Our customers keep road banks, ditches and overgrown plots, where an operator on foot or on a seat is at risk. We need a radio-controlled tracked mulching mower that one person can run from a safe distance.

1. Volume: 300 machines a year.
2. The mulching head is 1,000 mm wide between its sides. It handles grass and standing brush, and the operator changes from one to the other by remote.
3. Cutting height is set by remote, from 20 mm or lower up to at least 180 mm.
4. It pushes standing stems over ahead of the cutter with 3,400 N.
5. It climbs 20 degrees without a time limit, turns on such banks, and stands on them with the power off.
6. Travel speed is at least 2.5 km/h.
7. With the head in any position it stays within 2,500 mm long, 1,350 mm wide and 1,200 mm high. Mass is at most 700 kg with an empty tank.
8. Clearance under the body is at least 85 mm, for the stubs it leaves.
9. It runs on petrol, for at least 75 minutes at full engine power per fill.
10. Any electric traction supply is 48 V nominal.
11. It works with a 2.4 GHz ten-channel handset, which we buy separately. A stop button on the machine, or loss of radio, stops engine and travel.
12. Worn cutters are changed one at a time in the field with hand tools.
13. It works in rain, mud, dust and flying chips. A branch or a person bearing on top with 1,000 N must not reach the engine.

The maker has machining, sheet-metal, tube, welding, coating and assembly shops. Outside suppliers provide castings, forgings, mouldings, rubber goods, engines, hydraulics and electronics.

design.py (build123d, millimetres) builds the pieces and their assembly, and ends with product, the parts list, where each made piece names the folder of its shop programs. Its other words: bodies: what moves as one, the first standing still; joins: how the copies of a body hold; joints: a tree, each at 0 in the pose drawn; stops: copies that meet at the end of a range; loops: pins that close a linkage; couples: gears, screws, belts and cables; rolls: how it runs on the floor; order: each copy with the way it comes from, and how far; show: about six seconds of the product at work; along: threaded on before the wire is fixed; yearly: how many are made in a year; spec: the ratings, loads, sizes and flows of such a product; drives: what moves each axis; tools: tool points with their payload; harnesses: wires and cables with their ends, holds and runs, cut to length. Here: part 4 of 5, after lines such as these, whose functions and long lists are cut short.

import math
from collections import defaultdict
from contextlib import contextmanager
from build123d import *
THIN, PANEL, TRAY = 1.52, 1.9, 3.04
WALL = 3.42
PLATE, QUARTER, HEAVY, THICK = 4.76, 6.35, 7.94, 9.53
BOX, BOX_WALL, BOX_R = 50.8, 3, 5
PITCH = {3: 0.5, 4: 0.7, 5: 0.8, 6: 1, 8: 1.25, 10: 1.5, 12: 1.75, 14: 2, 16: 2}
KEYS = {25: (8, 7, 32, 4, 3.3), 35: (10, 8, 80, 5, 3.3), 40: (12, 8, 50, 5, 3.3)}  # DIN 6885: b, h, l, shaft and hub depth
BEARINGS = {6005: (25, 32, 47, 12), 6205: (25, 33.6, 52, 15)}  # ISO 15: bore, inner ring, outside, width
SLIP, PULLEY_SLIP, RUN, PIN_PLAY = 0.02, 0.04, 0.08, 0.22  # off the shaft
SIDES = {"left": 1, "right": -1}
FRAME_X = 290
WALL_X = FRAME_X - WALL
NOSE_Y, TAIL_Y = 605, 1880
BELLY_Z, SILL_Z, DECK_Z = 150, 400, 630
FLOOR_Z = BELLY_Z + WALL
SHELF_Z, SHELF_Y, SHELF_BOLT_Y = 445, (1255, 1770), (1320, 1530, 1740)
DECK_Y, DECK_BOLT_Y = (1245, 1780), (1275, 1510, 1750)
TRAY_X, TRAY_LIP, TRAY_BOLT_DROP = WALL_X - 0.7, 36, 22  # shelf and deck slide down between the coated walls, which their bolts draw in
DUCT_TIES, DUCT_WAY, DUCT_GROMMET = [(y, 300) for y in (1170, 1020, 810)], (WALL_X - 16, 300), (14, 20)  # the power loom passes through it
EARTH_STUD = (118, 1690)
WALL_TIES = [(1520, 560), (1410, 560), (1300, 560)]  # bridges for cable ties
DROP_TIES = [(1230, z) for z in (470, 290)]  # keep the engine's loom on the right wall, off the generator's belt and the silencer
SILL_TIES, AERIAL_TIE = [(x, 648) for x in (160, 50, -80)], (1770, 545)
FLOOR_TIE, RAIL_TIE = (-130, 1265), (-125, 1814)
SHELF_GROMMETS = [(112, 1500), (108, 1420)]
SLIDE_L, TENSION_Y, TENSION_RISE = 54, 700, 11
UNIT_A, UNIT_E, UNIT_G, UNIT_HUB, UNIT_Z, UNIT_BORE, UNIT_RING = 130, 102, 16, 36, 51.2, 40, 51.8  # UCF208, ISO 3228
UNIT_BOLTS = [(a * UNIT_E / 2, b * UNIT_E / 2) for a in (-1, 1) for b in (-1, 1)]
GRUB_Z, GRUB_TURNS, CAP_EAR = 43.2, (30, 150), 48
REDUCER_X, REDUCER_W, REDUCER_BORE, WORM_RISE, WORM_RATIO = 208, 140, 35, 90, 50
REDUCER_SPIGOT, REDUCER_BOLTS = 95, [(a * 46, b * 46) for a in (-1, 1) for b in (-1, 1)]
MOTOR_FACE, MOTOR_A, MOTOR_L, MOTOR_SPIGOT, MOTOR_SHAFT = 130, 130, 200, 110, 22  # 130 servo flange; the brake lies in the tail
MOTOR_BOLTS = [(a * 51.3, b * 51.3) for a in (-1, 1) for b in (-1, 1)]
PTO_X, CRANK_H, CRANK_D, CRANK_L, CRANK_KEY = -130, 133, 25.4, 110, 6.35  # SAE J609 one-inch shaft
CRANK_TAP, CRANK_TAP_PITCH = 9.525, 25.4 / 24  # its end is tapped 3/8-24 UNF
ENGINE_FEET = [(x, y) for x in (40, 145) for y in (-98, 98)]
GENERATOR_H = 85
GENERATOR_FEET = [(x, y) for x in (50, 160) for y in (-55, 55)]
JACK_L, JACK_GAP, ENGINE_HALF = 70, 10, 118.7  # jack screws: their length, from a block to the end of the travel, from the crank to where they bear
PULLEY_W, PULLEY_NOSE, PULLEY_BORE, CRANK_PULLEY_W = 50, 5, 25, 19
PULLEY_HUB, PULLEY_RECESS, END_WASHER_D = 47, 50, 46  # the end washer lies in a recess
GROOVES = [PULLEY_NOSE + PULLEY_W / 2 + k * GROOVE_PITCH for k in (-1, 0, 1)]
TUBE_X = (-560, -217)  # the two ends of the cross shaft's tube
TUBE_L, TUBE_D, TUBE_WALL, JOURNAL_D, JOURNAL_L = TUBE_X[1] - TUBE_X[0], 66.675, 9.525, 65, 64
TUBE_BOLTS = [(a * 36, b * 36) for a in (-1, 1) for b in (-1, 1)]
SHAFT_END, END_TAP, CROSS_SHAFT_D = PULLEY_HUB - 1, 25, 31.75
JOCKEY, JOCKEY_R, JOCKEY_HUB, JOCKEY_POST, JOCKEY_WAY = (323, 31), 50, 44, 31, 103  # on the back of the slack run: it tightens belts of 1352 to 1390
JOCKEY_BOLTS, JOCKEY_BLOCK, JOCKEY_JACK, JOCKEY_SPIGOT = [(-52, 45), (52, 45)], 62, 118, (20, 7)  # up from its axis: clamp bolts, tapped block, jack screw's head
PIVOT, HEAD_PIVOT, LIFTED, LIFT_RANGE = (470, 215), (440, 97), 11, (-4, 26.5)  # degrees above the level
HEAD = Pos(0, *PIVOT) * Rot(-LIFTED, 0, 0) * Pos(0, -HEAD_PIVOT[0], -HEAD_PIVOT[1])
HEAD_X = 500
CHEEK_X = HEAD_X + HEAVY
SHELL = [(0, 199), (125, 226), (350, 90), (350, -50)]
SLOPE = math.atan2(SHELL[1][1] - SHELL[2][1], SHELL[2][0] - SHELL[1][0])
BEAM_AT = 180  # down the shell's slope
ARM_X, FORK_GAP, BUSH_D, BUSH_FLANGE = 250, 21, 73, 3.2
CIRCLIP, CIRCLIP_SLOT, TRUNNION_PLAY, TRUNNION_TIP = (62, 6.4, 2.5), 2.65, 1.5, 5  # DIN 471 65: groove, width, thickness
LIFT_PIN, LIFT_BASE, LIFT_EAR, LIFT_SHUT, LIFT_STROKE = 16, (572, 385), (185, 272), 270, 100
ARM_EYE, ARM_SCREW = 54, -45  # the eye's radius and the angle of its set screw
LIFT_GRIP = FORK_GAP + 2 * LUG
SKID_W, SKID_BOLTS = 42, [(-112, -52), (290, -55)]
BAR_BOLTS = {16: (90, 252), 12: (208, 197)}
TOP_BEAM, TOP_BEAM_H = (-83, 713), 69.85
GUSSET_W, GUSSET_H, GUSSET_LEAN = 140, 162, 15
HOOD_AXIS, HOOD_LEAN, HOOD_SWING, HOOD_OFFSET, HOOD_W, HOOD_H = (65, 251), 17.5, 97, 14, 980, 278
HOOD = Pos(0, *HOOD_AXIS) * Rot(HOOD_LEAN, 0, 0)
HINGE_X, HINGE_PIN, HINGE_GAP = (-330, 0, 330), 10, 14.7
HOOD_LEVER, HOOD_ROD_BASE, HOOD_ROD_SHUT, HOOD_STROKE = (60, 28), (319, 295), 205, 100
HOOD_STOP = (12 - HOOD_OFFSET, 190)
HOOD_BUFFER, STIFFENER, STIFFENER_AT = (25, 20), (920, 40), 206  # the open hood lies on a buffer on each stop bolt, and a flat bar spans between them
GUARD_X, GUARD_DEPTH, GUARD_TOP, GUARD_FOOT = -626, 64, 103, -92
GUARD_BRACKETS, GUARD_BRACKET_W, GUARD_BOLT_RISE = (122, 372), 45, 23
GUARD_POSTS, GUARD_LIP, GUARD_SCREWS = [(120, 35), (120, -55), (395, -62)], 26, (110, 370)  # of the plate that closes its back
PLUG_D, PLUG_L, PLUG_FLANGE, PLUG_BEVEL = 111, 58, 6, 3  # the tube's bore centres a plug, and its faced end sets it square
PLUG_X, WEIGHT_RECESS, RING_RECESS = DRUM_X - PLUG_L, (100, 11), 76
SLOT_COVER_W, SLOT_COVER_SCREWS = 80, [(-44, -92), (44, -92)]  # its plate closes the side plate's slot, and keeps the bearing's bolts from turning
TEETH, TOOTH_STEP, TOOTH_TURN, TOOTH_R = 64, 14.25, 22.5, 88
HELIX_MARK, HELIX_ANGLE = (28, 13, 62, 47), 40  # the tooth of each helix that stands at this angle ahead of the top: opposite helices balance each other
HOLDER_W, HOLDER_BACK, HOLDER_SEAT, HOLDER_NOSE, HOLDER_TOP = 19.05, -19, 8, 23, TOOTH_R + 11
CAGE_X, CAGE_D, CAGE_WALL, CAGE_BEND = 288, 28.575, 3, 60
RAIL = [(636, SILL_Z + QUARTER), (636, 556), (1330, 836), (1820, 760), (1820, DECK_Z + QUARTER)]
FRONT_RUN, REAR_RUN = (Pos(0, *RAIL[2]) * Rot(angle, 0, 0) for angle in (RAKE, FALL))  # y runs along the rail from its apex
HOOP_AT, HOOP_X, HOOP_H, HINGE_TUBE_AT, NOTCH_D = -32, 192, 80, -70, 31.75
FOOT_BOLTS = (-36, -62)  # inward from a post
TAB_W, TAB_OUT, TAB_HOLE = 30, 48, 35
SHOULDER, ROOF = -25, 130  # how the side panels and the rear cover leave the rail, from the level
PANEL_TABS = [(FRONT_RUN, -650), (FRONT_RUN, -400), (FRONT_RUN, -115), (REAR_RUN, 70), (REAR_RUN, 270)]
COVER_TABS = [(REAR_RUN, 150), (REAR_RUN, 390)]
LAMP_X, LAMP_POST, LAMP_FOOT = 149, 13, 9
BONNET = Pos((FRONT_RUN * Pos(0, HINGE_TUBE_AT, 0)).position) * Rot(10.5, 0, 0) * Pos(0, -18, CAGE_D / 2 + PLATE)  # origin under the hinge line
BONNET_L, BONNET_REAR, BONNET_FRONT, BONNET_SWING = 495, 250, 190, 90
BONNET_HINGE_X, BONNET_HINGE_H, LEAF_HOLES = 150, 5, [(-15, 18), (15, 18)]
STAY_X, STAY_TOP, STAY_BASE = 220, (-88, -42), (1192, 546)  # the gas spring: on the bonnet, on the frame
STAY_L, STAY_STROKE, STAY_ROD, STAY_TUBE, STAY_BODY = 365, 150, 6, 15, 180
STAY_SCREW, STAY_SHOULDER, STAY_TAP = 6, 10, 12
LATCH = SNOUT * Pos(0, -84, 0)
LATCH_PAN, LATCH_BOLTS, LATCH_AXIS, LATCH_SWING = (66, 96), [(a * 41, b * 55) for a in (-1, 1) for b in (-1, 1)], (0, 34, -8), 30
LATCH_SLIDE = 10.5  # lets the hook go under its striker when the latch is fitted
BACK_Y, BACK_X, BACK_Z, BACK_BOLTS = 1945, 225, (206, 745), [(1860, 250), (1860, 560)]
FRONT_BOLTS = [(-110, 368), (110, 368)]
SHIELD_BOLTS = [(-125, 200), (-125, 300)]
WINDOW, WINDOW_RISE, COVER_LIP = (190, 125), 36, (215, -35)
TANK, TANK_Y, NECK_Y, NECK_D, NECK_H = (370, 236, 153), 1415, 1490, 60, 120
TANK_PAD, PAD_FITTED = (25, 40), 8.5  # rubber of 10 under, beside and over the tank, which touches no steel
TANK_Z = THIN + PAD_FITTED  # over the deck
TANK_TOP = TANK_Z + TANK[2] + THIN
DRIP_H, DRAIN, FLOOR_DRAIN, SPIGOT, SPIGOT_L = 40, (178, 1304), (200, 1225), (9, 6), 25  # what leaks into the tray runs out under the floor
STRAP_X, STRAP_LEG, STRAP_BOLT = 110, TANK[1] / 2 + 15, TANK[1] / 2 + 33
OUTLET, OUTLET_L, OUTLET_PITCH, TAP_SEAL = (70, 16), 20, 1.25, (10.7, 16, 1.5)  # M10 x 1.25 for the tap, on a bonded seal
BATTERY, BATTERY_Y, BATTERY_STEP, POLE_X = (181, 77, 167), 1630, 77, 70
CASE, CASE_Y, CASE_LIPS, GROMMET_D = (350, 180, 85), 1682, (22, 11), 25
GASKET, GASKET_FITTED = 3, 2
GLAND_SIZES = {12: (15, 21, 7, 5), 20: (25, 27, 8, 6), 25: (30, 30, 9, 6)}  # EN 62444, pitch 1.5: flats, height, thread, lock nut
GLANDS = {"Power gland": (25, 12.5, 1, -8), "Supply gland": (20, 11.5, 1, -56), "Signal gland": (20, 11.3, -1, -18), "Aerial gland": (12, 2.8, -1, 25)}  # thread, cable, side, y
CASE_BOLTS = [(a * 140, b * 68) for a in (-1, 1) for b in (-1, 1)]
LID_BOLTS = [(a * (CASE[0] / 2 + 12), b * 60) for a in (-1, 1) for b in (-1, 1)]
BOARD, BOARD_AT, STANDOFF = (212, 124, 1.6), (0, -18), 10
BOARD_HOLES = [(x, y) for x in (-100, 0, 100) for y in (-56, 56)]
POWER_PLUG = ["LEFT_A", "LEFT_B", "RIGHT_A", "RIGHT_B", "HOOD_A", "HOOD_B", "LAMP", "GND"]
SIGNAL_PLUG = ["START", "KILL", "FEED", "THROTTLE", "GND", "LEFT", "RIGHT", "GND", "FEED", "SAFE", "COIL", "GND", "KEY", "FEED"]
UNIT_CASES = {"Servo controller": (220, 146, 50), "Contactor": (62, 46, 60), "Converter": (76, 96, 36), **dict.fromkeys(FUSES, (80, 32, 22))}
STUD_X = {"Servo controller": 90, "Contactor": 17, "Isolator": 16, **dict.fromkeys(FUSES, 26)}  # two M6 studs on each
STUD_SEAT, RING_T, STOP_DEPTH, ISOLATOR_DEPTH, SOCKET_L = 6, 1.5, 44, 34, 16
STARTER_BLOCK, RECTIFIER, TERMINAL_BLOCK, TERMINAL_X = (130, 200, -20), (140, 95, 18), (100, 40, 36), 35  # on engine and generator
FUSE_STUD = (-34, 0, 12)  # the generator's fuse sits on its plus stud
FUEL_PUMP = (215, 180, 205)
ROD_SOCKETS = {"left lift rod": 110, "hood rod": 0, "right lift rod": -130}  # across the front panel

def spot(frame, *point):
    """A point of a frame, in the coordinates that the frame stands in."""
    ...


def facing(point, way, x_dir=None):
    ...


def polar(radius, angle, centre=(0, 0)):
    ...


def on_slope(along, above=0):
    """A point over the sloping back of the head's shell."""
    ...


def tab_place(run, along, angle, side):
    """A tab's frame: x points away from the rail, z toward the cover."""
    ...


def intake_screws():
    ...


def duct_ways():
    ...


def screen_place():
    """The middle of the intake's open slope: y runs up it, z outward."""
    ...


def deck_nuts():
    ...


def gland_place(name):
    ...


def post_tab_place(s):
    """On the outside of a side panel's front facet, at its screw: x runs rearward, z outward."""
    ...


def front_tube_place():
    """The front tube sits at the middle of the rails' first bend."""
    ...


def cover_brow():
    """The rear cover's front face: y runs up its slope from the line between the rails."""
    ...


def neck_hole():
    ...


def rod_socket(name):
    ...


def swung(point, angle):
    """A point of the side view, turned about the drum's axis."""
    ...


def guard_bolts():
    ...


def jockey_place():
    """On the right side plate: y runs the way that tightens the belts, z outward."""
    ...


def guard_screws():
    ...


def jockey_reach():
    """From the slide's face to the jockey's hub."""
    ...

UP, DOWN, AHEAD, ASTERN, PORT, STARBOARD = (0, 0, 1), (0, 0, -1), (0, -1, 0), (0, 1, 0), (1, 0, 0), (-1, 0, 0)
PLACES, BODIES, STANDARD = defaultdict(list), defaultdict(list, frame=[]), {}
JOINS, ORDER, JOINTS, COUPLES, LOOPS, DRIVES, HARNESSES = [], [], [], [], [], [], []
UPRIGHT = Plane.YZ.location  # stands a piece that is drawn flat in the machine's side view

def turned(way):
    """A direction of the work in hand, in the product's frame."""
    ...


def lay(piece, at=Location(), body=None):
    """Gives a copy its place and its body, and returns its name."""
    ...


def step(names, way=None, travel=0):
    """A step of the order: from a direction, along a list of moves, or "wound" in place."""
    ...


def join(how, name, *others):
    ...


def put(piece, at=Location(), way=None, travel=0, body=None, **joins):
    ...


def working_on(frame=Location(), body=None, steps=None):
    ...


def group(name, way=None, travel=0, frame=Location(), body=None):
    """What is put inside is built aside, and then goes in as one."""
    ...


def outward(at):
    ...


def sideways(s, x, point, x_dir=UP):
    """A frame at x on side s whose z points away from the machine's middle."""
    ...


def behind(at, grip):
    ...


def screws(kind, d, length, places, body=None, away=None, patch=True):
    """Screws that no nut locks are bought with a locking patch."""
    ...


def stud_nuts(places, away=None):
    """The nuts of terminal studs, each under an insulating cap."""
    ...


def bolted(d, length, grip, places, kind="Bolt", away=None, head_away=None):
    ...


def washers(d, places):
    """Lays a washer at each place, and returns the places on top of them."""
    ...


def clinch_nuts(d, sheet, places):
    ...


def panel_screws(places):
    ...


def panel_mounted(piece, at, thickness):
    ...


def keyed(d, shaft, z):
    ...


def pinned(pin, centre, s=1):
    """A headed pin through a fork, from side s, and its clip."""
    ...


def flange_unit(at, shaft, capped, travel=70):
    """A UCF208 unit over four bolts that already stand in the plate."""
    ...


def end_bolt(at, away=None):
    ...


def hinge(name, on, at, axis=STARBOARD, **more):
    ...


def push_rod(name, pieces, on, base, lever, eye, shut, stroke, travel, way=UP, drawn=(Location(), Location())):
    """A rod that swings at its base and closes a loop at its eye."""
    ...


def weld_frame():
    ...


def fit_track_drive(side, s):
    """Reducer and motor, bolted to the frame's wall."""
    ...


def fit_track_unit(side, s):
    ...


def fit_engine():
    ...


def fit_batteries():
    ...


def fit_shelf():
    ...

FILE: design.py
def fit_deck():
    edges = [s * (TANK[1] - TANK_PAD[1]) / 2 for s in (-1, 1)]  # the pads bear where the tank's walls stiffen it
    with group("deck", UP, 60):
        deck = put("Deck")
        clinch_nuts(6, deck, deck_nuts())
        tray = put("Drip tray", Pos(0, TANK_Y, DECK_Z), UP, 50, weld=deck)
        put("Drain spigot", facing((*DRAIN, DECK_Z), DOWN), DOWN, 30, weld=tray)
        under = [Pos(s * STRAP_X, y, TANK_Z) for s in (-1, 1) for y in edges]
        beside = [Rot(0, 0, 90 * k) * facing((TANK[k % 2] / 2, 0, DRIP_H - TANK_PAD[0] / 2 - 1), STARBOARD, UP) for k in range(4)]
        for at in under + beside:
            put("Tank pad", Pos(0, TANK_Y, DECK_Z) * at, outward(at), 50, glue=tray)
    screws("Bolt", 6, 12, [sideways(s, FRAME_X, (y, DECK_Z - TRAY_BOLT_DROP)) for s in (1, -1) for y in DECK_BOLT_Y])
    with working_on(Pos(0, CASE_Y, DECK_Z)):
        with group("control box", UP, 100):
            case = put("Control box")
            posts = [Pos(BOARD_AT[0] + x, BOARD_AT[1] + y, 0) for x, y in BOARD_HOLES]
            for at in posts:
                put("Standoff", at, DOWN, 15, press=case)
            clinch_nuts(5, case, [facing((*p, CASE[2]), DOWN) for p in LID_BOLTS])
            put("Relay board", Pos(*BOARD_AT, STANDOFF), UP, 100)
            screws("Button screw", 3, 8, [at * Pos(0, 0, STANDOFF + BOARD[2]) for at in posts])
            put("Receiver", Pos(50, 68, THIN), UP, 100, glue=case)  # on double-sided foam tape
            for name, (d, _, s, _) in GLANDS.items():
                put(name, gland_place(name), (s, 0, 0), 15)
                put(f"Gland nut M{d}", behind(gland_place(name), THIN), [(-s * 12, 0, 0), (0, 0, 100)])
        screws("Bolt", 6, 10, [Pos(*p, THIN) for p in CASE_BOLTS])
    with working_on(Pos(0, TANK_Y, DECK_Z)):
        with group("tank", UP, 200, frame=Pos(0, 0, TANK_Z)):
            tub = put("Tank tub")
            lid = put("Tank lid", Pos(0, 0, TANK[2]), UP, 20, weld=tub)
            put("Filler neck", Pos(0, NECK_Y - TANK_Y, TANK[2] + THIN), UP, 20, weld=lid)
            outlet = facing((OUTLET[0], -TANK[1] / 2, OUTLET[1]), AHEAD, UP)
            put("Tank outlet", outlet, AHEAD, 20, weld=tub)
            put("Tap seal", outlet * Pos(0, 0, OUTLET_L), AHEAD, 20)
            put("Fuel tap", outlet * Pos(0, 0, OUTLET_L + TAP_SEAL[2]), AHEAD, 20)
        for side, s in SIDES.items():
            with group(f"{side} tank strap", UP, 200, frame=Pos(s * STRAP_X, 0, 0)):
                strap = put("Tank strap")
                for y in edges:
                    put("Tank pad", Pos(0, y, TANK_TOP + PAD_FITTED), DOWN, 200, glue=strap)
            screws("Bolt", 6, 12, [Pos(s * STRAP_X, k * STRAP_BOLT, TRAY) for k in (-1, 1)])


def tooth_places():
    """Four helices whose teeth follow each other along the drum, so that no strip is left uncut."""
    return [Pos((j - (TEETH - 1) / 2) * TOOTH_STEP, 0, 0) * Rot(HELIX_ANGLE - TOOTH_TURN * (j - HELIX_MARK[j % 4]) / 4, 0, 0) for j in range(TEETH)]


def build_drum():
    """The holders are welded on in an indexing jig. Only then are the tube's ends faced, square to the line through their mouths,
    so that the plugs' flanges set both stubs on that line. The drum is balanced in two planes to ISO 21940 G16."""
    drum, ends = put("Drum", UPRIGHT), [sideways(s, PLUG_X, (0, 0)) for s in (1, -1)]
    for at in tooth_places():
        put("Tooth holder", at, outward(at), 50, weld=drum)
    plugs = [put("Drum plug", at, outward(at), 60, weld=drum) for at in ends]
    for stub, plug, at in zip(("Left stub", "Right stub"), plugs, ends):
        put(stub, at, outward(at), 70, press=plug)
    for at in tooth_places():
        seat = at * facing((0, HOLDER_SEAT, TOOTH_R), ASTERN, PORT)
        put("Tooth", seat, outward(at), 40)
        screws("Cap screw", 12, 40, [behind(seat, HOLDER_SEAT - HOLDER_BACK)])
    for plug, at in zip(plugs, ends):
        for turn in (0, 180):
            put("Balance weight", at * Rot(0, 0, turn) * Pos(0, 0, PLUG_L - WEIGHT_RECESS[1]), outward(at), 30, weld=plug)


def slot_cover_place(s):
    return facing((s * HEAD_X, 0, 0), (-s, 0, 0), (0, -s, 0))


def build_head():
    shell = put("Head shell")
    beam = put("Head beam", Pos(0, *on_slope(BEAM_AT, BOX / 2)) * Rot(-math.degrees(SLOPE), 0, 0), UP, 60, weld=shell)
    for s, plate in ((1, "Left head plate"), (-1, "Right head plate")):
        put(plate, Pos(s * (HEAD_X + HEAVY / 2), 0, 0), (s, 0, 0), 30, weld=(shell, beam))
        put("Head arm", Pos(s * ARM_X, 0, 0), (0, math.sin(SLOPE), math.cos(SLOPE)), 100, weld=(shell, beam))
        put("Hood rod lug", Pos(s * (HINGE_GAP + PLATE) / 2, 0, 0), UP, 30, weld=beam)
    put("Jack lug", jockey_place() * facing((0, JOCKEY_JACK, 0), ASTERN, UP), STARBOARD, 30, weld="Right head plate-1")
    for x in HINGE_X:
        put("Hinge lug", Pos(x, 0, 0), UP, 30, weld=shell)
    put("Shell patch", Pos(-10, *SHELL[0]) * Rot(math.degrees(math.atan2(SHELL[1][1] - SHELL[0][1], SHELL[1][0])), 0, 0) * Pos(0, 82, 0), AHEAD, 120, weld=shell)
    units = [sideways(s, CHEEK_X, (0, 0)) for s in (1, -1)]
    screws("Bolt", 14, 45, [behind(at * Pos(x, y, 0), HEAVY) for at in units for x, y in UNIT_BOLTS], patch=False)
    with group("drum", DOWN, 250, body="drum"):
        build_drum()
        for side, s in SIDES.items():  # the guards hang on the shaft as it goes in
            with group(f"{side} wrap guard", (s, 0, 0), 160, frame=slot_cover_place(s), body="lift"):
                put("Wrap ring", Pos(0, 0, PLATE), UP, 20, weld=put("Slot cover"))
    screws("Button screw", 6, 12, [slot_cover_place(s) * Pos(*p, PLATE) for s in (1, -1) for p in SLOT_COVER_SCREWS])
    for side, s in SIDES.items():
        with group(f"{side} skid", (s, 0, 0), 60):
            cheek = put("Skid cheek", Pos(s * (CHEEK_X + PLATE / 2), 0, 0))
            put(f"{side.title()} sole", Pos(s * (CHEEK_X + PLATE + SKID_W / 2), 0, 0), (s, 0, 0), 20, weld=cheek)
        bolted(10, 25, HEAVY + PLATE, [sideways(s, CHEEK_X + PLATE, p) for p in SKID_BOLTS])
    flange_unit(units[0], "drum", capped=True)
    flange_unit(units[1], "drum", capped=False, travel=120)
    with group("hood", AHEAD, 100, frame=HOOD, body="hood"):
        hood = put("Hood")
        for x in HINGE_X:
            for s in (-1, 1):
                put("Hood rib" if x else "Hood lever", Pos(x + s * (HINGE_GAP + PLATE) / 2, 0, 0), ASTERN, 30, weld=hood)
        put("Hood stiffener", Pos(0, -HOOD_OFFSET, STIFFENER_AT), ASTERN, 30, weld=hood)
    with working_on(HOOD, "hood"):
        for x in HINGE_X:
            pinned("Hinge pin", (x, 0, 0))
    eye = spot(HOOD, 0, *HOOD_LEVER)
    actuator = push_rod("hood rod", ("Hood actuator", "Hood rod"), "lift", (0, *HOOD_ROD_BASE), "hood", eye, HOOD_ROD_SHUT, HOOD_STROKE, 100)
    pinned("Hinge pin", (0, *HOOD_ROD_BASE))
    with working_on(body="hood"):
        pinned("Hinge pin", eye)
    # 1000 N on an arm of 43 mm at least; there is no brake but the self-locking screw
    DRIVES.append({"joint": "hood", "by": actuator, "rated": 43, "peak": 43, "speed": 9, "brake": True})
    with group("push bar", [(0, 20, 20), (0, 0, 400)]):
        beam_at = Pos(0, *TOP_BEAM) * Rot(LIFTED, 0, 0)
        top = put("Top beam", beam_at)
        for s in (1, -1):
            upright = put("Upright", Pos(s * (HEAD_X - HEAVY / 2), 0, 0), (s, 0, 0), 30, weld=top)
            drop = TOP_BEAM_H / 2 + PLATE / 2 * math.sin(math.radians(GUSSET_LEAN))
            put("Gusset", beam_at * Pos(s * (HEAD_X - HEAVY), -16, -drop) * Rot(GUSSET_LEAN, 0, 90 + 90 * s), DOWN, 30, weld=(top, upright))
    for (d, point), length in zip(BAR_BOLTS.items(), (40, 35)):
        bolted(d, length, 2 * HEAVY, [sideways(s, CHEEK_X, point) for s in (1, -1)])
    for at in [HOOD * behind(sideways(s, HEAD_X, HOOD_STOP), HEAVY) for s in (1, -1)]:
        put("Hood buffer", at, ASTERN, 60)
        bolted(10, 45, HEAVY + HOOD_BUFFER[1], [at * Pos(0, 0, HOOD_BUFFER[1])])


def fit_jockey_slide():
    """A jack screw draws the slide up, and two bolts clamp it; all are reached from above, behind the guard."""
    head = facing((0, JOCKEY_JACK, HEAVY + TENSION_RISE), ASTERN, PORT)
    screws("Bolt", 10, JACK_L, [head], patch=False)
    put("Nut M10", behind(head, THICK), AHEAD, JACK_L)
    with group("jockey slide", [(0, -26, 0), (0, 0, 120)]):
        slide = put("Jockey slide")
        put("Jockey post", Pos(0, 0, HEAVY), UP, 20, weld=slide)
        put("Tension block", facing((0, JOCKEY_BLOCK, HEAVY), ASTERN, UP), UP, 20, weld=slide)
    screws("Bolt", 10, 20, washers(10, [Pos(*p, HEAVY) for p in JOCKEY_BOLTS]))


def fit_head():
    hinge("lift", "frame", (0, *PIVOT), range=[angle - LIFTED for angle in LIFT_RANGE])  # the rods' whole stroke
    hinge("drum", "lift", HEAD.position)
    hinge("hood", "lift", (HEAD * HOOD).position, PORT, range=[0, HOOD_SWING])
    hinge("cross shaft", "lift", (sum(TUBE_X) / 2, *PIVOT))
    with group("head", AHEAD, 250, frame=HEAD, body="lift"):
        build_head()
    with working_on(HEAD, "lift"):
        pivot = facing((ARM_X + LIFT_GRIP / 2 + TRUNNION_PLAY, *HEAD_PIVOT), STARBOARD)
        trunnion = put("Trunnion", pivot, PORT, 70)
        put("Circlip", pivot * Pos(0, 0, LIFT_GRIP + 2 * TRUNNION_PLAY + 0.1), STARBOARD, 20, snap=trunnion)
        middle = facing((sum(TUBE_X) / 2, *HEAD_PIVOT), STARBOARD, UP)
        ends = [middle * Pos(0, 0, TUBE_L / 2), behind(middle, TUBE_L / 2)]
        with group("cross shaft", STARBOARD, 450):
            tube = put("Shaft tube", middle * Pos(0, 0, -TUBE_L / 2))
            put("Tube flange", Pos(-CHEEK_X - HEAVY / 2, *HEAD_PIVOT), STARBOARD, 70, weld=tube)
            shaft = put("Cross shaft", middle, STARBOARD, 450, "cross shaft")
            for end in ends:
                seat = end * Pos(0, 0, -BEARINGS[6205][3])
                inner, _ = step([lay("Shaft bearing inner", seat, "cross shaft"), lay("Shaft bearing outer", seat)], outward(end), 80)
                join("press", inner, shaft)
        screws("Bolt", 8, 16, [sideways(-1, CHEEK_X + HEAVY, HEAD_PIVOT) * Pos(*p, 0) for p in TUBE_BOLTS])
        screws("Set screw", 6, 16, [facing((s * ARM_X, *polar((JOURNAL_D - RUN) / 2 + 16, ARM_SCREW, HEAD_PIVOT)), (0, *polar(1, ARM_SCREW))) for s in (1, -1)])
        with working_on(jockey_place()):
            fit_jockey_slide()
        with group("guard back", STARBOARD, 80, frame=Rot(LIFTED, 0, 0)):
            back = put("Guard back")
            clinch_nuts(6, back, [behind(at, PANEL + THIN) for at in guard_screws()])
            for p in GUARD_POSTS:
                put("Guard post", sideways(-1, CHEEK_X, p), PORT, 20, weld=back)
        screws("Bolt", 8, 65, [sideways(-1, THIN - TUBE_X[0], swung(p, LIFTED)) for p in GUARD_POSTS])
        for piece, at, body in (("Large pulley", sideways(-1, -TUBE_X[0], (0, 0)), "drum"), ("Small pulley", ends[0], "cross shaft"), ("Large pulley", ends[1], "cross shaft")):
            with working_on(body=body):
                keyed(PULLEY_BORE, at, SHAFT_END / 2)
                put(piece, at, outward(at), 60)
                end_bolt(at * Pos(0, 0, PULLEY_HUB))
        for z in GROOVES:  # they pass over the rims while the jockey is off its post
            put("Drum belt", Pos(TUBE_X[0] - z, 0, 0) * UPRIGHT, "wound")
        jockey = jockey_place() * Pos(0, 0, HEAVY + jockey_reach())
        step([lay("Jockey hub", jockey), lay("Jockey wheel", jockey, "jockey")], STARBOARD, 60)
        screws("Bolt", 12, 65, [jockey * Pos(0, 0, JOCKEY_HUB)])
        with group("belt guard", STARBOARD, 130, frame=Rot(LIFTED, 0, 0)):
            guard = put("Belt guard", Pos(GUARD_X, 0, 0))
            for y in GUARD_BRACKETS:
                put("Guard bracket", Pos(-CHEEK_X, y, GUARD_TOP) * Rot(0, 0, 90), PORT, 50, weld=guard)
        bolted(8, 25, HEAVY + PLATE, [facing((-HEAD_X, *p), PORT) for p in guard_bolts()])
        screws("Button screw", 6, 12, [Rot(LIFTED, 0, 0) * at for at in guard_screws()])
    hinge("jockey", "lift", (HEAD * jockey).position)
    for z in GROOVES:
        put("Engine belt", Pos(TUBE_X[1] + z, 0, 0) * UPRIGHT, "wound")
    put("Belt shield", way=[(90, 0, 0), (0, 0, -300)])
    screws("Bolt", 6, 10, [facing((x, NOSE_Y - PANEL, z), AHEAD) for x, z in SHIELD_BOLTS])
    COUPLES.extend([{"follows": "cross shaft", "drive": "drum", "between": ["Small pulley-1", "Large pulley-1"], "belt": "Drum belt-1"},
                    {"follows": "jockey", "drive": "drum", "between": ["Jockey wheel-1", "Large pulley-1"], "belt": "Drum belt-1", "crossed": True},
                    {"follows": "crank", "drive": "cross shaft", "between": ["Clutch-1", "Large pulley-2"], "belt": "Engine belt-1"}])
    # 47.7 N m at 3600 rpm, through 1.29:1 at 93 %; the generator takes a share of it while the tracks pull
    DRIVES.append({"joint": "drum", "by": ["Engine block-1", "Crankshaft-1"], "rated": 50, "peak": 57, "speed": 16700})
    for side, s in SIDES.items():
        base, eye = (s * ARM_X, *LIFT_BASE), spot(HEAD, s * ARM_X, *LIFT_EAR)
        cylinder = push_rod(f"{side} lift rod", ("Lift cylinder", "Lift ram"), "frame", base, "lift", eye, LIFT_SHUT, LIFT_STROKE, 150)
        pinned("Lift pin", base, s)
        with working_on(body="lift"):
            pinned("Lift pin", eye, s)
    DRIVES.append({"joint": "lift", "by": cylinder, "rated": 1660, "peak": 1660, "speed": 3, "brake": True})


def weld_cage():
    rails = [put("Cage rail", Pos(CAGE_X, 0, 0) * UPRIGHT)]
    across = [put("Cage tube", at * Rot(90, 0, 0), STARBOARD, 30, weld=rails) for at in (front_tube_place() * Rot(90, 0, 0), FRONT_RUN * Pos(0, HINGE_TUBE_AT, 0))]
    across.append(put("Lamp hoop", FRONT_RUN * Pos(0, HOOP_AT, 0) * Rot(90, 0, 0), STARBOARD, 30, weld=rails))
    rails.append(put("Cage rail", Pos(-CAGE_X, 0, 0) * UPRIGHT, STARBOARD, 30, weld=across))
    put("Striker", way=(0, 0.8, 0.6), travel=20, weld=across[0])
    for s, rail in zip((1, -1), rails):
        for y, z in (RAIL[0], RAIL[-1]):
            put("Cage foot", Pos(s * CAGE_X, y, z - QUARTER) * Rot(0, 0, 90 - 90 * s), DOWN, 20, weld=rail)
        for at in [tab_place(*tab, SHOULDER, s) for tab in PANEL_TABS] + [tab_place(*tab, ROOF, s) for tab in COVER_TABS]:
            put("Panel tab", at, tuple(at.x_axis.direction), 20, weld=rail)
        put("Post tab", post_tab_place(s) * Pos(0, 0, -PANEL), outward(post_tab_place(s)), 20, weld=rail)
        put("Hinge pad", BONNET * Pos(s * BONNET_HINGE_X, 0, 0), UP, 20, weld=across[1])
        put("Lamp post", lamp_place(s) * Pos(0, 0, -LAMP_POST - LAMP_FOOT), UP, 20, weld=across[2])


def lamp_place(s):
    return Pos(spot(FRONT_RUN, s * LAMP_X, HOOP_AT, HOOP_H)) * Pos(0, 0, CAGE_D / 2 + LAMP_POST + LAMP_FOOT)


def fit_covers():
    with group("cage", [(0, -22, 12), (0, -23, 0), (0, 0, 550)]):
        weld_cage()
    for s in (1, -1):
        for (y, z), out in ((RAIL[0], -100), (RAIL[-1], 100)):
            bolted(8, 25, QUARTER + WALL, [Pos(s * (CAGE_X + x), y, z) for x in FOOT_BOLTS], away=(-50 * (s > 0), 60, 0), head_away=(-60 * s, out, 150))
    with group("front panel", [(0, -20, 0), (0, 0, 250)]):
        put("Front panel")
        for name in ROD_SOCKETS:
            panel_mounted("Rod socket", rod_socket(name), PANEL)
    screws("Bolt", 6, 10, [facing((x, NOSE_Y - PANEL, z), AHEAD) for x, z in FRONT_BOLTS])
    for s in (1, -1):
        step([lay("Lamp", lamp_place(s)), lay("Lamp lens", lamp_place(s))], UP, 25)
    with working_on(Pos(0, CASE_Y, DECK_Z + CASE[2] + THIN + GASKET_FITTED)):
        with group("control lid", UP, 200):
            put("Lid gasket", Pos(0, 0, -GASKET), DOWN, 30, glue=put("Control lid"))
        screws("Button screw", 5, 12, [Pos(*p, THIN) for p in LID_BOLTS])
    with group("air intake", [(0, 0, 120), (-25, 0, 0), (0, 0, 400)]):
        put("Air screen", screen_place(), PORT, 20, weld=put("Air intake"))
    for at in intake_screws():
        put("Wing screw", at * Pos(0, 0, THIN), UP, 14)
    leaves = [BONNET * Pos(s * BONNET_HINGE_X, 0, 0) for s in (1, -1)]
    base, eye = (STAY_X, *STAY_BASE), spot(BONNET, STAY_X, *STAY_TOP)
    with group("bonnet", [(0, -60, 0), (0, 0, 300)], body="bonnet"):
        bonnet = put("Bonnet")
        put("Stay tab", BONNET * Pos(STAY_X + STAY_SHOULDER / 2, 0, 0), DOWN, 100, weld=bonnet)
        clinch_nuts(5, bonnet, [behind(LATCH * Pos(*p, 0), PANEL) for p in LATCH_BOLTS])
        stay = push_rod("stay", ("Stay rod", "Stay tube"), "frame", base, "bonnet", eye, STAY_L - STAY_STROKE, STAY_STROKE, 0, [(-20, 0, 0), (0, 0, -100)],
                        drawn=(Rot(0, 90, 0) * Pos(-STAY_L, 0, 0), Rot(0, 90, 0)))
        put("Shoulder screw", Pos(STAY_SHOULDER / 2, 0, 0) * facing(eye, STARBOARD), [(-30, 0, 0), (0, 0, -300)])
        for at in leaves:
            step([lay("Hinge base", at, "frame"), lay("Hinge leaf", at)], outward(at), 20)
            bolted(5, 12, 3 + PANEL, [at * Pos(x, -y, 3) for x, y in LEAF_HOLES], "Button screw")
    bolted(5, 16, 3 + PLATE, [at * Pos(x, y + 24, 3) for at in leaves for x, y in LEAF_HOLES], "Button screw")
    # The gas spring's lower eye is screwed on with the bonnet open and the spring at full length
    put("Shoulder screw", Pos(STAY_SHOULDER / 2, 0, 0) * facing(base, STARBOARD), [(-22, 0, 0), (0, -60, 50), (200, 0, 0)])
    with working_on(LATCH, "bonnet"):
        step([lay("Latch pan"), lay("Latch paddle", body="latch")], [(0, -LATCH_SLIDE, 0), (0, 0, 70)])
        screws("Button screw", 5, 8, [Pos(*p, 2) for p in LATCH_BOLTS])
    # The gas spring holds the bonnet open with 18 N m against its weight's 5.5, and presses it up against the latch when shut.
    hinge("bonnet", "frame", spot(BONNET, 0, 0, BONNET_HINGE_H), range=[0, BONNET_SWING], after={"latch": LATCH_SWING}, holds_by=stay)
    hinge("latch", "bonnet", spot(LATCH, *LATCH_AXIS), range=[0, LATCH_SWING], holds_by="hand")
    for s, panel in ((1, "Left panel"), (-1, "Right panel")):
        put(panel, way=(0.8 * s, 0, 0.6), travel=150)
        panel_screws([tab_place(*tab, SHOULDER, s) * Pos(TAB_HOLE, 0, PLATE / 2 + PANEL) for tab in PANEL_TABS] + [post_tab_place(s)])
    put("Tail cover", way=ASTERN, travel=150)
    panel_screws([sideways(s, FRAME_X + PANEL, p) for s in (1, -1) for p in BACK_BOLTS])
    with group("rear cover", UP, 200):
        cover = put("Rear cover")
        put("Window", cover_brow() * Pos(0, WINDOW_RISE), outward(cover_brow()), 20, glue=cover)
        put("Filler collar", neck_hole(), outward(neck_hole()), 20, snap=cover)
    panel_screws([tab_place(*tab, ROOF, s) * Pos(TAB_HOLE, 0, PLATE / 2 + PANEL) for tab in COVER_TABS for s in (1, -1)])
    put("Fuel cap", Pos(0, NECK_Y, DECK_Z + TANK_TOP + NECK_H), UP, 30)


# ================================================================ wiring
# Supply rails
#   48 V traction, 70 A (200 A for seconds): four batteries in series, 100 A fuse, isolator; the generator feeds in ahead of the contactor,
#     through a 100 A fuse on its own stud. The minus is strapped to the frame with 25 mm2, so that a chafed lead blows its fuse.
#     That strap is its only bond: the converter and the controller's command input are isolated, so no thin lead can take over the traction return.
#   12 V auxiliary, 28 A while both lift rods run: the fifth battery behind a 30 A fuse, kept charged by the converter, whose input has a 15 A fuse.
#     The starter takes its 150 A straight from that battery.
#   12 V on the board: F1 and F2 (15 A) for one lift rod each, F3 (10 A) for hood rod, lamps and starter solenoid, F4 (3 A) for coils and
#     controls, by way of the isolator's auxiliary contact. 5 V, 0.2 A: regulator U1.
# Loads and inputs
#   Track motors, 35 A: the servo controller's two channels, cables of 3 x 10 mm2. Their encoders: screened cables.
#     Their brakes, 0.5 A: the controller's brake outputs, by a pair in each motor cable. They close when the contactor drops.
#   Left lift rod: relays K1 and K2. Right one: K3 and K4. Hood rod: K5 and K6. Lamps: K7. All by the power loom; the rods plug into the front panel.
#   Starter solenoid: K8. Contactor coil: K9. Magneto: K10. Throttle and both track speeds: pulses from U2. All by the signal loom.
#   Receiver: serial input J3; its aerial stands outside the steel covers, on the switch panel.
#     U2 releases K9 and K10 once valid signals have ceased for 0.5 s, which stops travel and engine.
#   Stop button: in the coil supply of all relays but the lamps', so it drops the contactor and stops the engine. So does the isolator.
#     The button's second contact earths the magneto by wires of its own, without the board.
def on(copy, *point):
    """A point of a copy, in the product's frame."""
    piece, number = copy.rsplit("-", 1)
    return [round(v, 2) for v in spot(PLACES[piece][int(number) - 1], *point)]


def end(copy, by, point, out, row=PORT, **more):
    """A harness end, given in the coordinates of the copy that it sits on."""
    piece, number = copy.rsplit("-", 1)
    with working_on(PLACES[piece][int(number) - 1]):
        return {"on": copy, "by": by, "at": on(copy, *point), "out": turned(out), "row": turned(row), **more}


def board_end(ref, **more):
    return {"board": "Relay board-1", "ref": ref, "fitted_in_place": True, **more}


def gland_hold(name):
    return {"by": f"{name}-1", "at": on(f"{name}-1", 0, 0, 10), "along": PORT}


def wall_tie(s, point, bundle, along=AHEAD):
    return {"tie": "Blind frame side-1" if s > 0 else "Frame side-1", "at": [s * (WALL_X - bundle / 2), *point], "along": along}


def link(name, after, a, b, *via, **content):
    """A harness of one run, from end a to end b."""
    HARNESSES.append({"name": name, "after": after, "ends": {"a": a, "b": b}, "runs": [["a", *via, "b"]], **content})


def cable(kind, *cores, **more):
    return [{"kind": kind, "from": "a", "to": "b", **more, "cores": [[net, str(k), str(k), colour, amps] for k, (net, colour, amps) in enumerate(cores, 1)]}]


def wire_power():
    after, stacks = "@switch panel", defaultdict(int)

    def lug(copy, middle, x, out):
        """A ring on a stud, over those that it already has."""
        x, y, z = on(copy, middle[0] + x, middle[1], middle[2] + STUD_SEAT)
        stacks[copy, x, y, z] += 1
        return {"on": copy, "by": "ring M6", "at": [x, y, z + RING_T * (stacks[copy, x, y, z] - 1)], "out": out, "row": UP}

    def battery(k, sign, out):
        return lug(f"Battery-{5 - k}", (0, 0, BATTERY[2]), sign * POLE_X, out)

    def shelved(name, sign, out):
        return lug(f"{name}-1", (0, 0, UNIT_CASES[name][2]), sign * STUD_X[name], out)

    def generator(sign, out):
        return lug("Generator fuse-1", FUSE_STUD, 0, out) if sign > 0 else lug("Generator-1", RECTIFIER, TERMINAL_X, out)

    def isolator(sign):
        return end("Isolator-1", "ring M6", (sign * STUD_X["Isolator"], 0, ISOLATOR_DEPTH + STUD_SEAT), (0.8 * sign, -0.6, 0), UP)

    def lead(name, net, size, amps, a, b, *via):
        first, second = (after if e["at"][2] > SHELF_Z else "Battery link-3" for e in (a, b))
        link(name, first, a, b | {"after": second}, *via, wires=[[net, "a.1", "b.1", f"{size} mm2 flex {'black' if net.startswith(('GND', '0V')) else 'red'}", amps]])

    lead("Battery plus", "+48V", 25, 70, battery(4, 1, ASTERN), shelved("Main fuse", -1, ASTERN), 295, [110, 1850, 370], [170, 1830, 450])
    lead("Fuse to isolator", "+48V_FUSED", 25, 70, shelved("Main fuse", 1, ASTERN), isolator(1), 270, [200, 1850, 500])
    lead("Isolator to contactor", "+48V_ON", 25, 70, isolator(-1), shelved("Contactor", -1, ASTERN), 455, [-60, 1860, 510], [-220, 1770, 505])
    lead("Contactor to controller", "+48V_DRIVE", 25, 70, shelved("Contactor", 1, PORT), shelved("Servo controller", -1, STARBOARD), 90)
    lead("Battery minus", "0V_48", 25, 70, battery(1, -1, PORT), shelved("Servo controller", 1, PORT), 360, [120, 1530, 360], [*SHELF_GROMMETS[0], SHELF_Z], [165, 1560, 505])
    lead("Generator plus", "+48V_ON", 25, 70, generator(1, STARBOARD), shelved("Contactor", -1, AHEAD), 255, [-170, 1490, 545])
    lead("Generator minus", "0V_48", 25, 70, generator(-1, ASTERN), shelved("Servo controller", 1, AHEAD), 145)
    earth = {"on": "Earth stud-1", "by": "ring M6", "at": [*EARTH_STUD, FLOOR_Z], "out": AHEAD, "row": UP}
    lead("Earth strap", "0V_48>GND", 25, 0, battery(1, -1, (0.6, 0.8, 0)), earth, 265, [115, 1610, 250])
    for sign, side, net in ((1, "plus", "+12V_STARTER"), (-1, "minus", "GND")):
        lead(f"Starter {side}", net, 16, 20, battery(0, sign, AHEAD), lug("Engine block-1", STARTER_BLOCK, sign * TERMINAL_X, ASTERN), 315)
    lead("Converter feed", "+48V_ON", 25, 7, generator(1, ASTERN), shelved("Converter fuse", -1, AHEAD), 395, [20, 1525, 592], [150, 1490, 560])
    lead("Converter plus", "+48V_CONVERTER", 2.5, 7, shelved("Converter fuse", 1, AHEAD), converter_end(26, 36), 145)
    lead("Converter minus", "0V_48", 2.5, 7, generator(-1, PORT), converter_end(-26, 24), 175, [120, 1455, 560])
    x, y = SHELF_GROMMETS[1]
    lead("Battery to fuse", "+12V_STARTER", 6, 20, battery(0, 1, (0.7, -0.7, 0)), shelved("Battery fuse", -1, ASTERN), 270, [x + 4, y, SHELF_Z], [x + 8, y - 25, 485])
    lead("Charge plus", "BATTERY", 6, 20, shelved("Battery fuse", 1, PORT), converter_end(26, -36), 110)
    lead("Charge minus", "GND", 6, 20, battery(0, -1, (0.7, -0.7, 0)), converter_end(-26, 6), 405, [x - 4, y, SHELF_Z], [135, 1416, 530])
    for (_, x, y, z), rings in stacks.items():
        if z > SHELF_Z:
            stud_nuts([Pos(x, y, z + RING_T * rings)])
    stud_nuts([PLACES["Isolator"][0] * Pos(s * STUD_X["Isolator"], 0, ISOLATOR_DEPTH + STUD_SEAT + RING_T) for s in (-1, 1)], away=(0, 0, -120))
    back = UNIT_CASES["Servo controller"][1] / 2
    for k, (side, s) in enumerate(SIDES.items(), 1):
        cores = [(f"{side}_{phase}", colour, 35) for phase, colour in zip("UVW", ("brown", "black", "grey"))]
        cores += [(f"{side}_BRAKE_{pin}", f"{colour} 1 mm2", 0.5) for pin, colour in zip("AB", ("red", "white"))]
        link(f"{side.title()} motor", after, end(f"Servo stator-{k}", "lead", (44, 0, MOTOR_L + 16), UP), end("Servo controller-1", "ferrule", (s * 80, back, 25), ASTERN, pitch=10),
             375, [s * 190, 1840, 390], cables=cable("3x10+2x1 servo cable", *cores, d=15.5))
        signals = zip(("5V", "0V", "A", "NOT_A", "B", "NOT_B", "Z", "NOT_Z"), ("white", "brown", "green", "yellow", "grey", "pink", "blue", "red"))
        link(f"{side.title()} encoder", after, end(f"Servo stator-{k}", "lead", (0, 0, MOTOR_L + 30), UP),
             end("Servo controller-1", "M12 8", (s * 35, back, 25), ASTERN, keyed="marked left and right; neither reaches the other socket"),
             295, [s * 120, 1815, 410], cables=cable("8x0.25 screened cable", *((f"{side}_{net}", colour, 0.1) for net, colour in signals)))


def converter_end(x, y, **more):
    return end("Converter-1", "ferrule", (x, y, UNIT_CASES["Converter"][2]), UP, ASTERN, **more)


def covered(runs):
    """A loom is braided, but for the smooth sleeve on which its gland seals."""
    return [{"via": via, "cover": "shrink" if "gland" in via else "braid"} for via in runs]

def wire_power_loom():
    sockets = {name.split()[0]: end(f"Rod socket-{k}", "solder", (0, 0, -SOCKET_L), DOWN, pitch=5) for k, name in enumerate(ROD_SOCKETS, 1)}
    lamps = {f"lamp{k}": end(f"Lamp-{k}", "lead", (0, 26, 20), ASTERN, pitch=3) for k in (1, 2)}
    behind_hoop, slope = HOOP_AT + CAGE_D / 2 + 4, Vector(spot(FRONT_RUN, HOOP_X, 0, HOOP_H)) - Vector(spot(FRONT_RUN, CAGE_X, 0, 0))
    hoop = {f"hoop{k}": {"tie": "Lamp hoop-1", "at": spot(FRONT_RUN, x, behind_hoop, z), "along": tuple(along)}
            for k, (x, z, along) in enumerate([((CAGE_X + HOOP_X) / 2, HOOP_H / 2, slope.normalized()), (80, HOOP_H, STARBOARD), (-70, HOOP_H, STARBOARD)])}
    sill = {f"sill{k}": {"tie": "Floor pan-1", "at": [*p, SILL_Z + 6], "along": STARBOARD} for k, p in enumerate(SILL_TIES)}
    duct = {f"duct{k}": wall_tie(1, p, 12) for k, p in enumerate(DUCT_TIES)}
    front, rear = (list(at.position) for at in duct_ways())
    branches = [("left", 1, "2.5 mm2", "brown", "blue", 12), ("right", 3, "2.5 mm2", "brown", "blue", 12), ("hood", 5, "1.5 mm2", "violet", "grey", 3),
                *((lamp, 7, "1 mm2", "yellow", "black", 1.5) for lamp in lamps)]  # the lamps share twin ferrules
    wires = [[POWER_PLUG[pin - 1 + k], f"board.{pin + k}", f"{to}.{k + 1}", f"{size} {colour}", amps] for to, pin, size, *colours, amps in branches for k, colour in enumerate(colours)]
    runs = [["board", 70, "gland", 245, [250, 1650, 620], "wall0"], ["wall0", 111, "wall1", 111, "wall2"],
            ["wall2", 325, [272, 1232, 440], "duct0", 160, rear, "duct1", 211, "duct2", 290, front, [225, 682, 395], "sill0", 111, "sill1", 131, "sill2", 85, "right"],
            ["sill0", 85, "left"], ["sill1", 85, "hood"],
            ["wall2", 400, [262, 1225, 630], [262, 1310, 790], "hoop0", 175, "hoop1", 152, "hoop2", 115, "lamp2"], ["hoop0", 145, "lamp1"]]
    HARNESSES.append({"name": "Power loom", "after": "Lamp-2", "ends": {"board": board_end("J1", amps=16), **sockets, **lamps},
                      "holds": {**{f"wall{k}": wall_tie(1, p, 13) for k, p in enumerate(WALL_TIES)}, "gland": gland_hold("Power gland"), **hoop, **duct, **sill},
                      "runs": covered(runs), "wires": wires})
    link("Board supply", "@control box", board_end("J5", out=PORT, amps=32, mm2=6), converter_end(-26, -28, pitch=12), 85, "gland", 440, [250, 1600, 610], [215, 1400, 585],
         holds={"gland": gland_hold("Supply gland")}, cables=cable("2x6 flex cable", ("BATTERY", "red", 28), ("GND", "black", 28)))


def wire_signal_loom():
    x, y, z = STARTER_BLOCK
    ends = {"engine": end("Engine block-1", "Deutsch 8", (x, y + TERMINAL_BLOCK[1] / 2, z - 20), ASTERN),
            "command": end("Servo controller-1", "Deutsch 3", (-90, 50, UNIT_CASES["Servo controller"][2]), UP),
            "stop": end("Stop button-1", "ferrule", (0, 0, -STOP_DEPTH), DOWN, pitch=4.5),
            "coil": end("Contactor-1", "spade 6.3", (0, UNIT_CASES["Contactor"][1] / 2, 30), ASTERN, pitch=14),
            "key": end("Isolator-1", "spade 6.3", (0, 20, ISOLATOR_DEPTH), UP, pitch=14)}
    pins = [f"{name}.{k + 1}" for name, count in zip(ends, (5, 3, 2, 2, 2)) for k in range(count)]
    colours = dict(START="yellow", KILL="grey", FEED="red", THROTTLE="white", GND="black", LEFT="green", RIGHT="blue", SAFE="orange", COIL="violet", KEY="brown")
    wires = [[net, f"board.{k}", pin, f"{1.5 if net == 'START' else 0.75} mm2 {colours[net]}", 4 if net == "START" else 1] for k, (net, pin) in enumerate(zip(SIGNAL_PLUG, pins), 1)]
    wires += [[net, f"stop.{3 + k}", f"engine.{6 + k}", f"0.75 mm2 {colours[net]}", 1] for k, net in enumerate(("KILL", "GND"))]
    runs = [["board", 70, "gland", 92, "fork"], ["fork", 195, "wall0", 111, "wall1", 111, "wall2"],
            ["wall2", 130, "drop0", 181, "drop1", 230, "floor", 200, "engine"],
            ["fork", 195, "command"], ["fork", 155, "coil"], ["fork", 235, [-205, 1775, 570], "rail", 155, "stop"], ["rail", 225, "key"]]
    HARNESSES.append({"name": "Signal loom", "after": "@control box", "ends": {"board": board_end("J2"), **ends},
                      "holds": {**{f"wall{k}": wall_tie(-1, p, 9) for k, p in enumerate(WALL_TIES)}, "gland": gland_hold("Signal gland"),
                                **{f"drop{k}": wall_tie(-1, p, 9, DOWN) for k, p in enumerate(DROP_TIES)},
                                "fork": {"at": [-245, 1685, 600], "along": DOWN},
                                "rail": {"tie": "Rear rail-1", "at": [*RAIL_TIE, DECK_Z - WALL - 4], "along": PORT},
                                "floor": {"tie": "Floor pan-1", "at": [*FLOOR_TIE, FLOOR_Z + 4.5], "along": PORT}},
                      "runs": covered(runs), "wires": wires})


def wire_controls():
    wire_power_loom()
    wire_signal_loom()
    link("Receiver lead", "Receiver-1", board_end("J3"), end("Receiver-1", "lead", (-23.5, 0, 8), STARBOARD, ASTERN, pitch=2), 130,
         wires=[[net, f"a.{k}", f"b.{k}", f"AWG24 {colour}", 0.1] for k, (net, colour) in enumerate((("RX", "white"), ("+5V", "red"), ("GND", "black")), 1)])
    HARNESSES.append({"name": "Aerial lead", "after": "@control box",
                      "ends": {"a": end("Receiver-1", "SMA", (-12, 0, 15), UP, ASTERN, exit=STARBOARD, fitted_in_place=True), "b": end("Aerial-1", "lead", (0, 0, -14), DOWN)},
                      "holds": {"box": {"by": "tape", "on": "Control box-1", "at": [-100, CASE_Y + CASE[1] / 2 - THIN - 1.6, DECK_Z + 35], "along": STARBOARD},
                                "wall": {"tie": "Frame side-1", "at": [2 - WALL_X, *AERIAL_TIE], "along": ASTERN}, "gland": gland_hold("Aerial gland")},
                      "runs": [["a", 145, "box", 115, "gland", 215, [-250, 1712, 620], "wall", 250, "b"]],
                      "cables": [{"kind": "coax", "d": 2.8, "from": "a", "to": "b"}]})
    link("Fuel hose", "@tank", end("Fuel tap-1", "fitting", (0, 0, 34), UP), end("Fan shroud-1", "fitting", FUEL_PUMP, UP), 225,
         cables=[{"kind": "black NBR fuel hose 11x6", "d": 11, "from": "a", "to": "b"}])
    link("Drain hose", "@deck", *(end(f"Drain spigot-{k}", "fitting", (0, 0, SPIGOT_L), UP) for k in (2, 1)), 465, [*FLOOR_DRAIN, SHELF_Z],
         cables=[{"kind": "black NBR fuel hose 13x8", "d": 13, "from": "a", "to": "b"}])
    rods = [(end("Lift cylinder-1", "lead", (-30, 59, 185), STARBOARD, UP), "LEFT", 2.5, 12, 240),
            (end("Hood actuator-1", "lead", (0, 55, 100), ASTERN), "HOOD", 1.5, 3, 395, [0, 380, 580]),
            (end("Lift cylinder-2", "lead", (30, 59, 185), PORT, UP), "RIGHT", 2.5, 12, 230)]
    for k, (name, (motor, net, size, amps, *via)) in enumerate(zip(ROD_SOCKETS, rods), 1):
        link(name.capitalize(), "Lamp-2", motor, end(f"Rod socket-{k}", "Deutsch 2", (0, 0, SOCKET_L), UP, keyed=f"key {'ABC'[k - 1]}", amps=25, mm2=size), *via,
             cables=cable(f"2x{size} flex cable", (f"{net}_A", "brown", amps), (f"{net}_B", "blue", amps)))


weld_frame()
for track_side in SIDES.items():
    fit_track_drive(*track_side)
    fit_track_unit(*track_side)
fit_engine()
fit_batteries()
fit_shelf()
wire_power()
fit_deck()
fit_head()
fit_covers()
wire_controls()


# ================================================================ parts list
S235, S355, DC01, C45, RACE = "mild steel S235", "structural steel S355", "steel DC01", "steel C45", "bearing steel 100Cr6"
BLACK, GREY, ORANGE, ZINC, OXIDE = "#1d1e1f paint", "#4b4a53 paint", "#f2602a paint", "zinc steel", "blackened steel"
MADE = {
    (S355, BLACK): ["Floor pan", "Frame side", "Blind frame side", "Cross tube", "Bumper", "Track flange", "Lift lug", "Rear rail", "Inner track plate", "Outer track plate",
                    "Plate spacer", "Tension block", "Tension slide", "Left head plate", "Right head plate", "Head shell", "Head beam", "Shell patch", "Head arm", "Hinge lug",
                    "Hood rod lug", "Hood", "Hood rib", "Hood lever", "Upright", "Top beam", "Gusset", "Drum", "Drum plug", "Left stub", "Right stub", "Tooth holder",
                    "Balance weight", "Hood stiffener", "Shaft tube", "Tube flange", "Slot cover", "Wrap ring", "Jockey slide", "Jack lug"],
    (S355, ORANGE): ["Skid cheek", "Left sole", "Right sole", "Guard bracket"],
    (S355, ZINC): ["Trunnion", "End washer"],
    (S235, ORANGE): ["Cage rail", "Lamp hoop", "Cage tube", "Cage foot", "Panel tab", "Post tab", "Hinge pad", "Lamp post", "Striker"],
    (S235, BLACK): ["Shelf", "Shelf beam", "Generator slide", "Slide keeper", "Deck", "Switch panel", "Filler neck", "Tank outlet", "Tank strap", "Battery post",
                    "Stay post", "Guard post", "Jockey post", "Drain spigot"],
    (S235, GREY): ["Stay tab"],
    (S235, ZINC): ["Axle spacer", "Bearing sleeve", "Hub spacer"],
    (DC01, GREY): ["Bonnet", "Left panel", "Right panel", "Front panel", "Control box", "Control lid"],
    (DC01, ORANGE): ["Rear cover", "Tail cover", "Belt guard"],
    (DC01, BLACK): ["Battery tray", "Battery bar", "Tank tub", "Tank lid", "Drip tray", "Belt shield", "Guard back", "Fan duct"],
    (C45, BLACK): ["Road wheel", "Top roller"],
    (C45, OXIDE): ["Sprocket hub", "Drive shaft", "Cross shaft", "Large pulley", "Small pulley", "Crank pulley"],
    (C45, ZINC): ["Wheel axle", "Idler axle", "Lift pin"],
    ("wear steel 450 HB", BLACK): ["Sprocket"],
    ("alloy steel 42CrMo4", OXIDE): ["Tooth"],
    ("stainless steel 303", "stainless steel"): ["Hinge pin"],
    ("aluminium 5052-H32", "aluminium"): ["Air intake", "Air screen"],
    ("phosphor bronze", "bronze"): ["Pivot bush"],
    ("copper", "tin"): ["Battery link"],
    ("acrylic", "#35353c plastic"): ["Window"],
    ("FR4", "green plastic"): ["Relay board"],
}


def thread(d, start, way, length, male=False, pitch=None):
    return {"male": male, "d": d, "pitch": pitch or PITCH[d], "from": list(start), "to": list(Vector(start) + Vector(way) * length)}


def stud_threads(middle, x):
    return [thread(6, spot(Pos(middle), s * x, 0, STUD_SEAT), UP, 12, True) for s in (-1, 1)]


def unit_studs(name):
    return stud_threads((0, 0, UNIT_CASES[name][2]), STUD_X[name])


def unit(name, parts):
    """The pieces of one bought unit, each with its material, finish, grams and threads."""
    return {piece: {"bought": name, "material": material, "finish": finish, "grams": grams, **({"threads": threads} if threads else {})}
            for piece, (material, finish, grams, *threads) in parts.items()}


def soft(piece, name, grams, material="rubber"):
    return {piece: {"bought": name, "material": material, "finish": "black rubber", "grams": grams}}


def gland_pieces(name, d):
    *_, length, nut = GLAND_SIZES[d]
    cables, grams = {12: ("2 to 5", 4), 20: ("7 to 13", 13), 25: ("9 to 17", 19)}[d]
    return (unit(f"cable gland M{d} x 1.5, cable {cables} mm, nylon, IP68", {name: ("PA6", "grey plastic", grams, thread(d, (0, 0, 0), DOWN, length, True, 1.5))})
            | unit(f"gland lock nut M{d} x 1.5, nylon", {f"Gland nut M{d}": ("PA6", "grey plastic", d / 10, thread(d, (0, 0, 0), UP, nut, pitch=1.5))}))


PANEL_NECK = thread(22, (0, 0, 0), DOWN, 14, True, 1.5)
PIECES = {name: {"folder": name.lower().replace(" ", "_"), "material": material, "finish": finish} for (material, finish), names in MADE.items() for name in names}
PIECES |= {name: {"bought": standard} for name, standard in STANDARD.items()}
PIECES["Cap screw M12x40"]["finish"] = OXIDE
PIECES |= {name: PIECES[name] | {"finish": ZINC} for name in STANDARD if name.startswith("Button screw")}
PIECES |= {
    **unit("sealed ball bearing 6005-2RS, 25 x 47 x 12", {"Wheel bearing inner": (RACE, "bright steel", 25), "Wheel bearing outer": (RACE, "bright steel", 55)}),
    **unit("sealed ball bearing 6205-2RS C3, 25 x 52 x 15", {"Shaft bearing inner": (RACE, "bright steel", 40), "Shaft bearing outer": (RACE, "bright steel", 90)}),
    **unit("shaft circlip DIN 471 65 x 2.5, groove 62 x 2.65", {"Circlip": ("spring steel", OXIDE, 19)}),
    **unit("shoulder screw 6 x 10, M5, ISO 7379, 12.9, with locking patch", {"Shoulder screw": ("steel", OXIDE, 6, thread(5, (0, 0, 0), DOWN, 9.5, True))}),
    **unit("wing screw DIN 316 M6 x 12, with locking patch", {"Wing screw": ("steel", ZINC, 11, thread(6, (0, 0, 0), DOWN, 12, True))}),
    "Standoff": {"bought": f"STANDOFF M3x{STANDOFF}"},
    "Earth stud": {"bought": "STUD M6x16"},
    **unit("hexagon bolt 3/8-24 UNF x 1 inch, SAE grade 8, with locking patch", {"Crank bolt": ("steel", ZINC, 21, thread(CRANK_TAP, (0, 0, 0), DOWN, 25.4, True, CRANK_TAP_PITCH))}),
    **{f"Key {b}": {"bought": f"parallel key DIN6885 A {b} x {h} x {l}, steel C45", "material": C45, "finish": "bright steel"} for b, h, l, *_ in KEYS.values()},
    **unit("large washer ISO 7093 M6", {"Panel washer": ("steel", ZINC, 2.8)}),
    **unit("grease nipple M6, DIN 71412 A, straight", {"Grease nipple": ("steel", ZINC, 3.1, thread(6, (0, 0, 0), DOWN, 5.5, True))}),
    **unit("flanged bearing unit UCF208 for an end cover, shaft 40, bolts 102 apart", {
        "Flange unit": ("cast iron", BLACK, 1620, *(thread(5, (0, s * CAP_EAR, UNIT_HUB), DOWN, 14) for s in (-1, 1))),
        "Flange unit ring": (RACE, "bright steel", 279, *(thread(8, (*polar(UNIT_RING / 2, a), GRUB_Z), (*polar(-1, a), 0), 6) for a in GRUB_TURNS))}),
    **unit("closed end cover for a 208 housing", {"Bearing cap": ("cast iron", BLACK, 400)}),
    **soft("Track", "rubber track 150 x 72 x 38 with steel links and cords", 16000),
    **soft("Engine belt", "cogged wedge V-belt XPA 1407, 13 x 10, matched set", 155),
    **soft("Drum belt", "high-power wrapped wedge V-belt SPA 1357 for back idlers, 13 x 10, length-stabilised, within 2 mm of its nominal length", 165),
    **soft("Generator belt", "cogged wedge V-belt XPA 1320, 13 x 10", 145),
    **soft("Battery pad", "self-adhesive EPDM foam strip 25 x 10, 370 long", 14, "EPDM foam"),
    **soft("Tank pad", "self-adhesive solid NBR strip 25 x 10, 40 long, 40 Shore A", 12, "rubber NBR"),
    **soft("Hood buffer", "rubber buffer bush 25 x 20, 80 Shore A, bonded on a steel sleeve for M10", 16),
    **soft("Lid gasket", "self-adhesive closed-cell EPDM foam gasket, 3 thick, 394 x 202", 5, "EPDM foam"),
    **soft("Filler collar", "NBR grommet for a 70 mm hole and a 60 mm tube, 2 mm panel", 12, "rubber NBR"),
    **soft("Terminal cap", "push-on insulating cap for an M6 nut", 1),
    **soft("Shelf grommet", "rubber grommet for a 25 mm hole, 25 x 19, 3 mm panel", 3),
    **soft("Duct grommet", "rubber grommet for a 20 mm hole, 20 x 14, 1.5 mm panel", 2),
    **unit("worm reducer, size 90, 50:1, 340 N m, 35 mm hollow output, with output flange", {
        "Reducer case": ("aluminium", "aluminium", 6200, *(thread(8, (x, MOTOR_FACE, WORM_RISE + z), AHEAD, 14) for x, z in MOTOR_BOLTS)),
        "Reducer flange": ("aluminium", "aluminium", 900, *(thread(10, (*p, WALL_X - REDUCER_X), DOWN, 16) for p in REDUCER_BOLTS)),
        "Worm wheel": ("tin bronze", "bronze", 4800), "Worm": ("case-hardened steel", "bright steel", 1200)}),
    **unit("servo motor 48 V 1500 W, 3000 rpm, 130 flange, with encoder and spring-applied brake of 6 N m", {
        "Servo stator": ("aluminium", BLACK, 6500), "Servo rotor": ("steel", "bright steel", 3000)}),
    **unit("V-twin petrol engine 764 cc, 18 kW at 3600 rpm, electric start and throttle, shaft 25.4 mm", {
        "Engine block": ("aluminium", "aluminium", 30000, *(thread(10, (x, y, -CRANK_H), UP, 26) for x, y in ENGINE_FEET), *stud_threads(STARTER_BLOCK, TERMINAL_X)),
        "Crankshaft": ("forged steel", "bright steel", 7700, thread(CRANK_TAP, (0, 0, CRANK_L), DOWN, 30, pitch=CRANK_TAP_PITCH)),
        "Fan shroud": ("PP", "#2c2c2e plastic", 3500), "Air box": ("PP", "#2c2c2e plastic", 1500), "Silencer": ("steel", BLACK, 5000),
        "Front exhaust pipe": ("steel", BLACK, 300), "Rear exhaust pipe": ("steel", BLACK, 300),
        "Valve cover": ("aluminium", "aluminium", 300), "Oil cap": ("PA6", "#f5a000 plastic", 15), "Dipstick": ("PA6", "#f5a000 plastic", 15)}),
    **unit("centrifugal clutch, 25.4 mm bore, three SPA grooves of 125 mm, closes at 2000 rpm", {"Clutch": ("steel", ZINC, 4500)}),
    **unit("permanent-magnet generator 56 V 6000 W with insulated rectifier, regulator and 100 mm pulley", {
        "Generator": ("aluminium", "aluminium", 10000, *(thread(8, (x, y, -GENERATOR_H), UP, 20) for x, y in GENERATOR_FEET), *stud_threads(RECTIFIER, TERMINAL_X)),
        "Generator rotor": ("steel", "bright steel", 6000)}),
    **unit("flat belt idler 100 x 50 on sealed ball bearings, 12 mm bore", {"Jockey hub": ("steel", "bright steel", 180), "Jockey wheel": ("steel", ZINC, 850)}),
    **unit("electro-hydraulic linear actuator 12 V 12 A, bore 40, rod 25, pulls 5000 N at 10 mm/s, pushes 8000 N, stroke 100, with check and relief valves", {
        "Lift cylinder": ("steel", BLACK, 4200), "Lift ram": ("hard-chromed steel", "chrome", 900)}),
    **unit("electric linear actuator 12 V 3 A, 1000 N, 10 mm/s, stroke 100, 10 mm eyes, self-locking, with end switches", {
        "Hood actuator": ("aluminium", "aluminium", 720), "Hood rod": ("stainless steel", "chrome", 260)}),
    **unit("LED work lamp 12 V 18 W on an M8 stud", {"Lamp": ("aluminium", BLACK, 260, thread(8, (0, 0, -LAMP_FOOT), DOWN, 11, True)), "Lamp lens": ("PC", "#6a6a78 plastic", 12)}),
    **unit("recessed paddle latch 96 x 124 with a 15 N return spring", {"Latch pan": ("steel", BLACK, 200), "Latch paddle": ("steel", "#77767f paint", 110)}),
    **unit("stop hinge 50, stainless, stops at 90 degrees", {"Hinge base": ("stainless steel", "stainless steel", 70), "Hinge leaf": ("stainless steel", "stainless steel", 40)}),
    **unit("gas spring with eyes 6/15, stroke 150, length 365, 300 N", {"Stay tube": ("steel", BLACK, 90), "Stay rod": ("steel", "chrome", 47)}),
    **unit("vented fuel cap M60 x 2 with seal", {"Fuel cap": ("PA6", "#f6d341 plastic", 70, thread(NECK_D, (0, 0, 0), DOWN, 14, pitch=2))}),
    **unit("fuel tap M10 x 1.25 with strainer, for 6 mm hose", {"Fuel tap": ("brass", "brass", 60, thread(10, (0, 0, 0), DOWN, 12, True, OUTLET_PITCH))}),
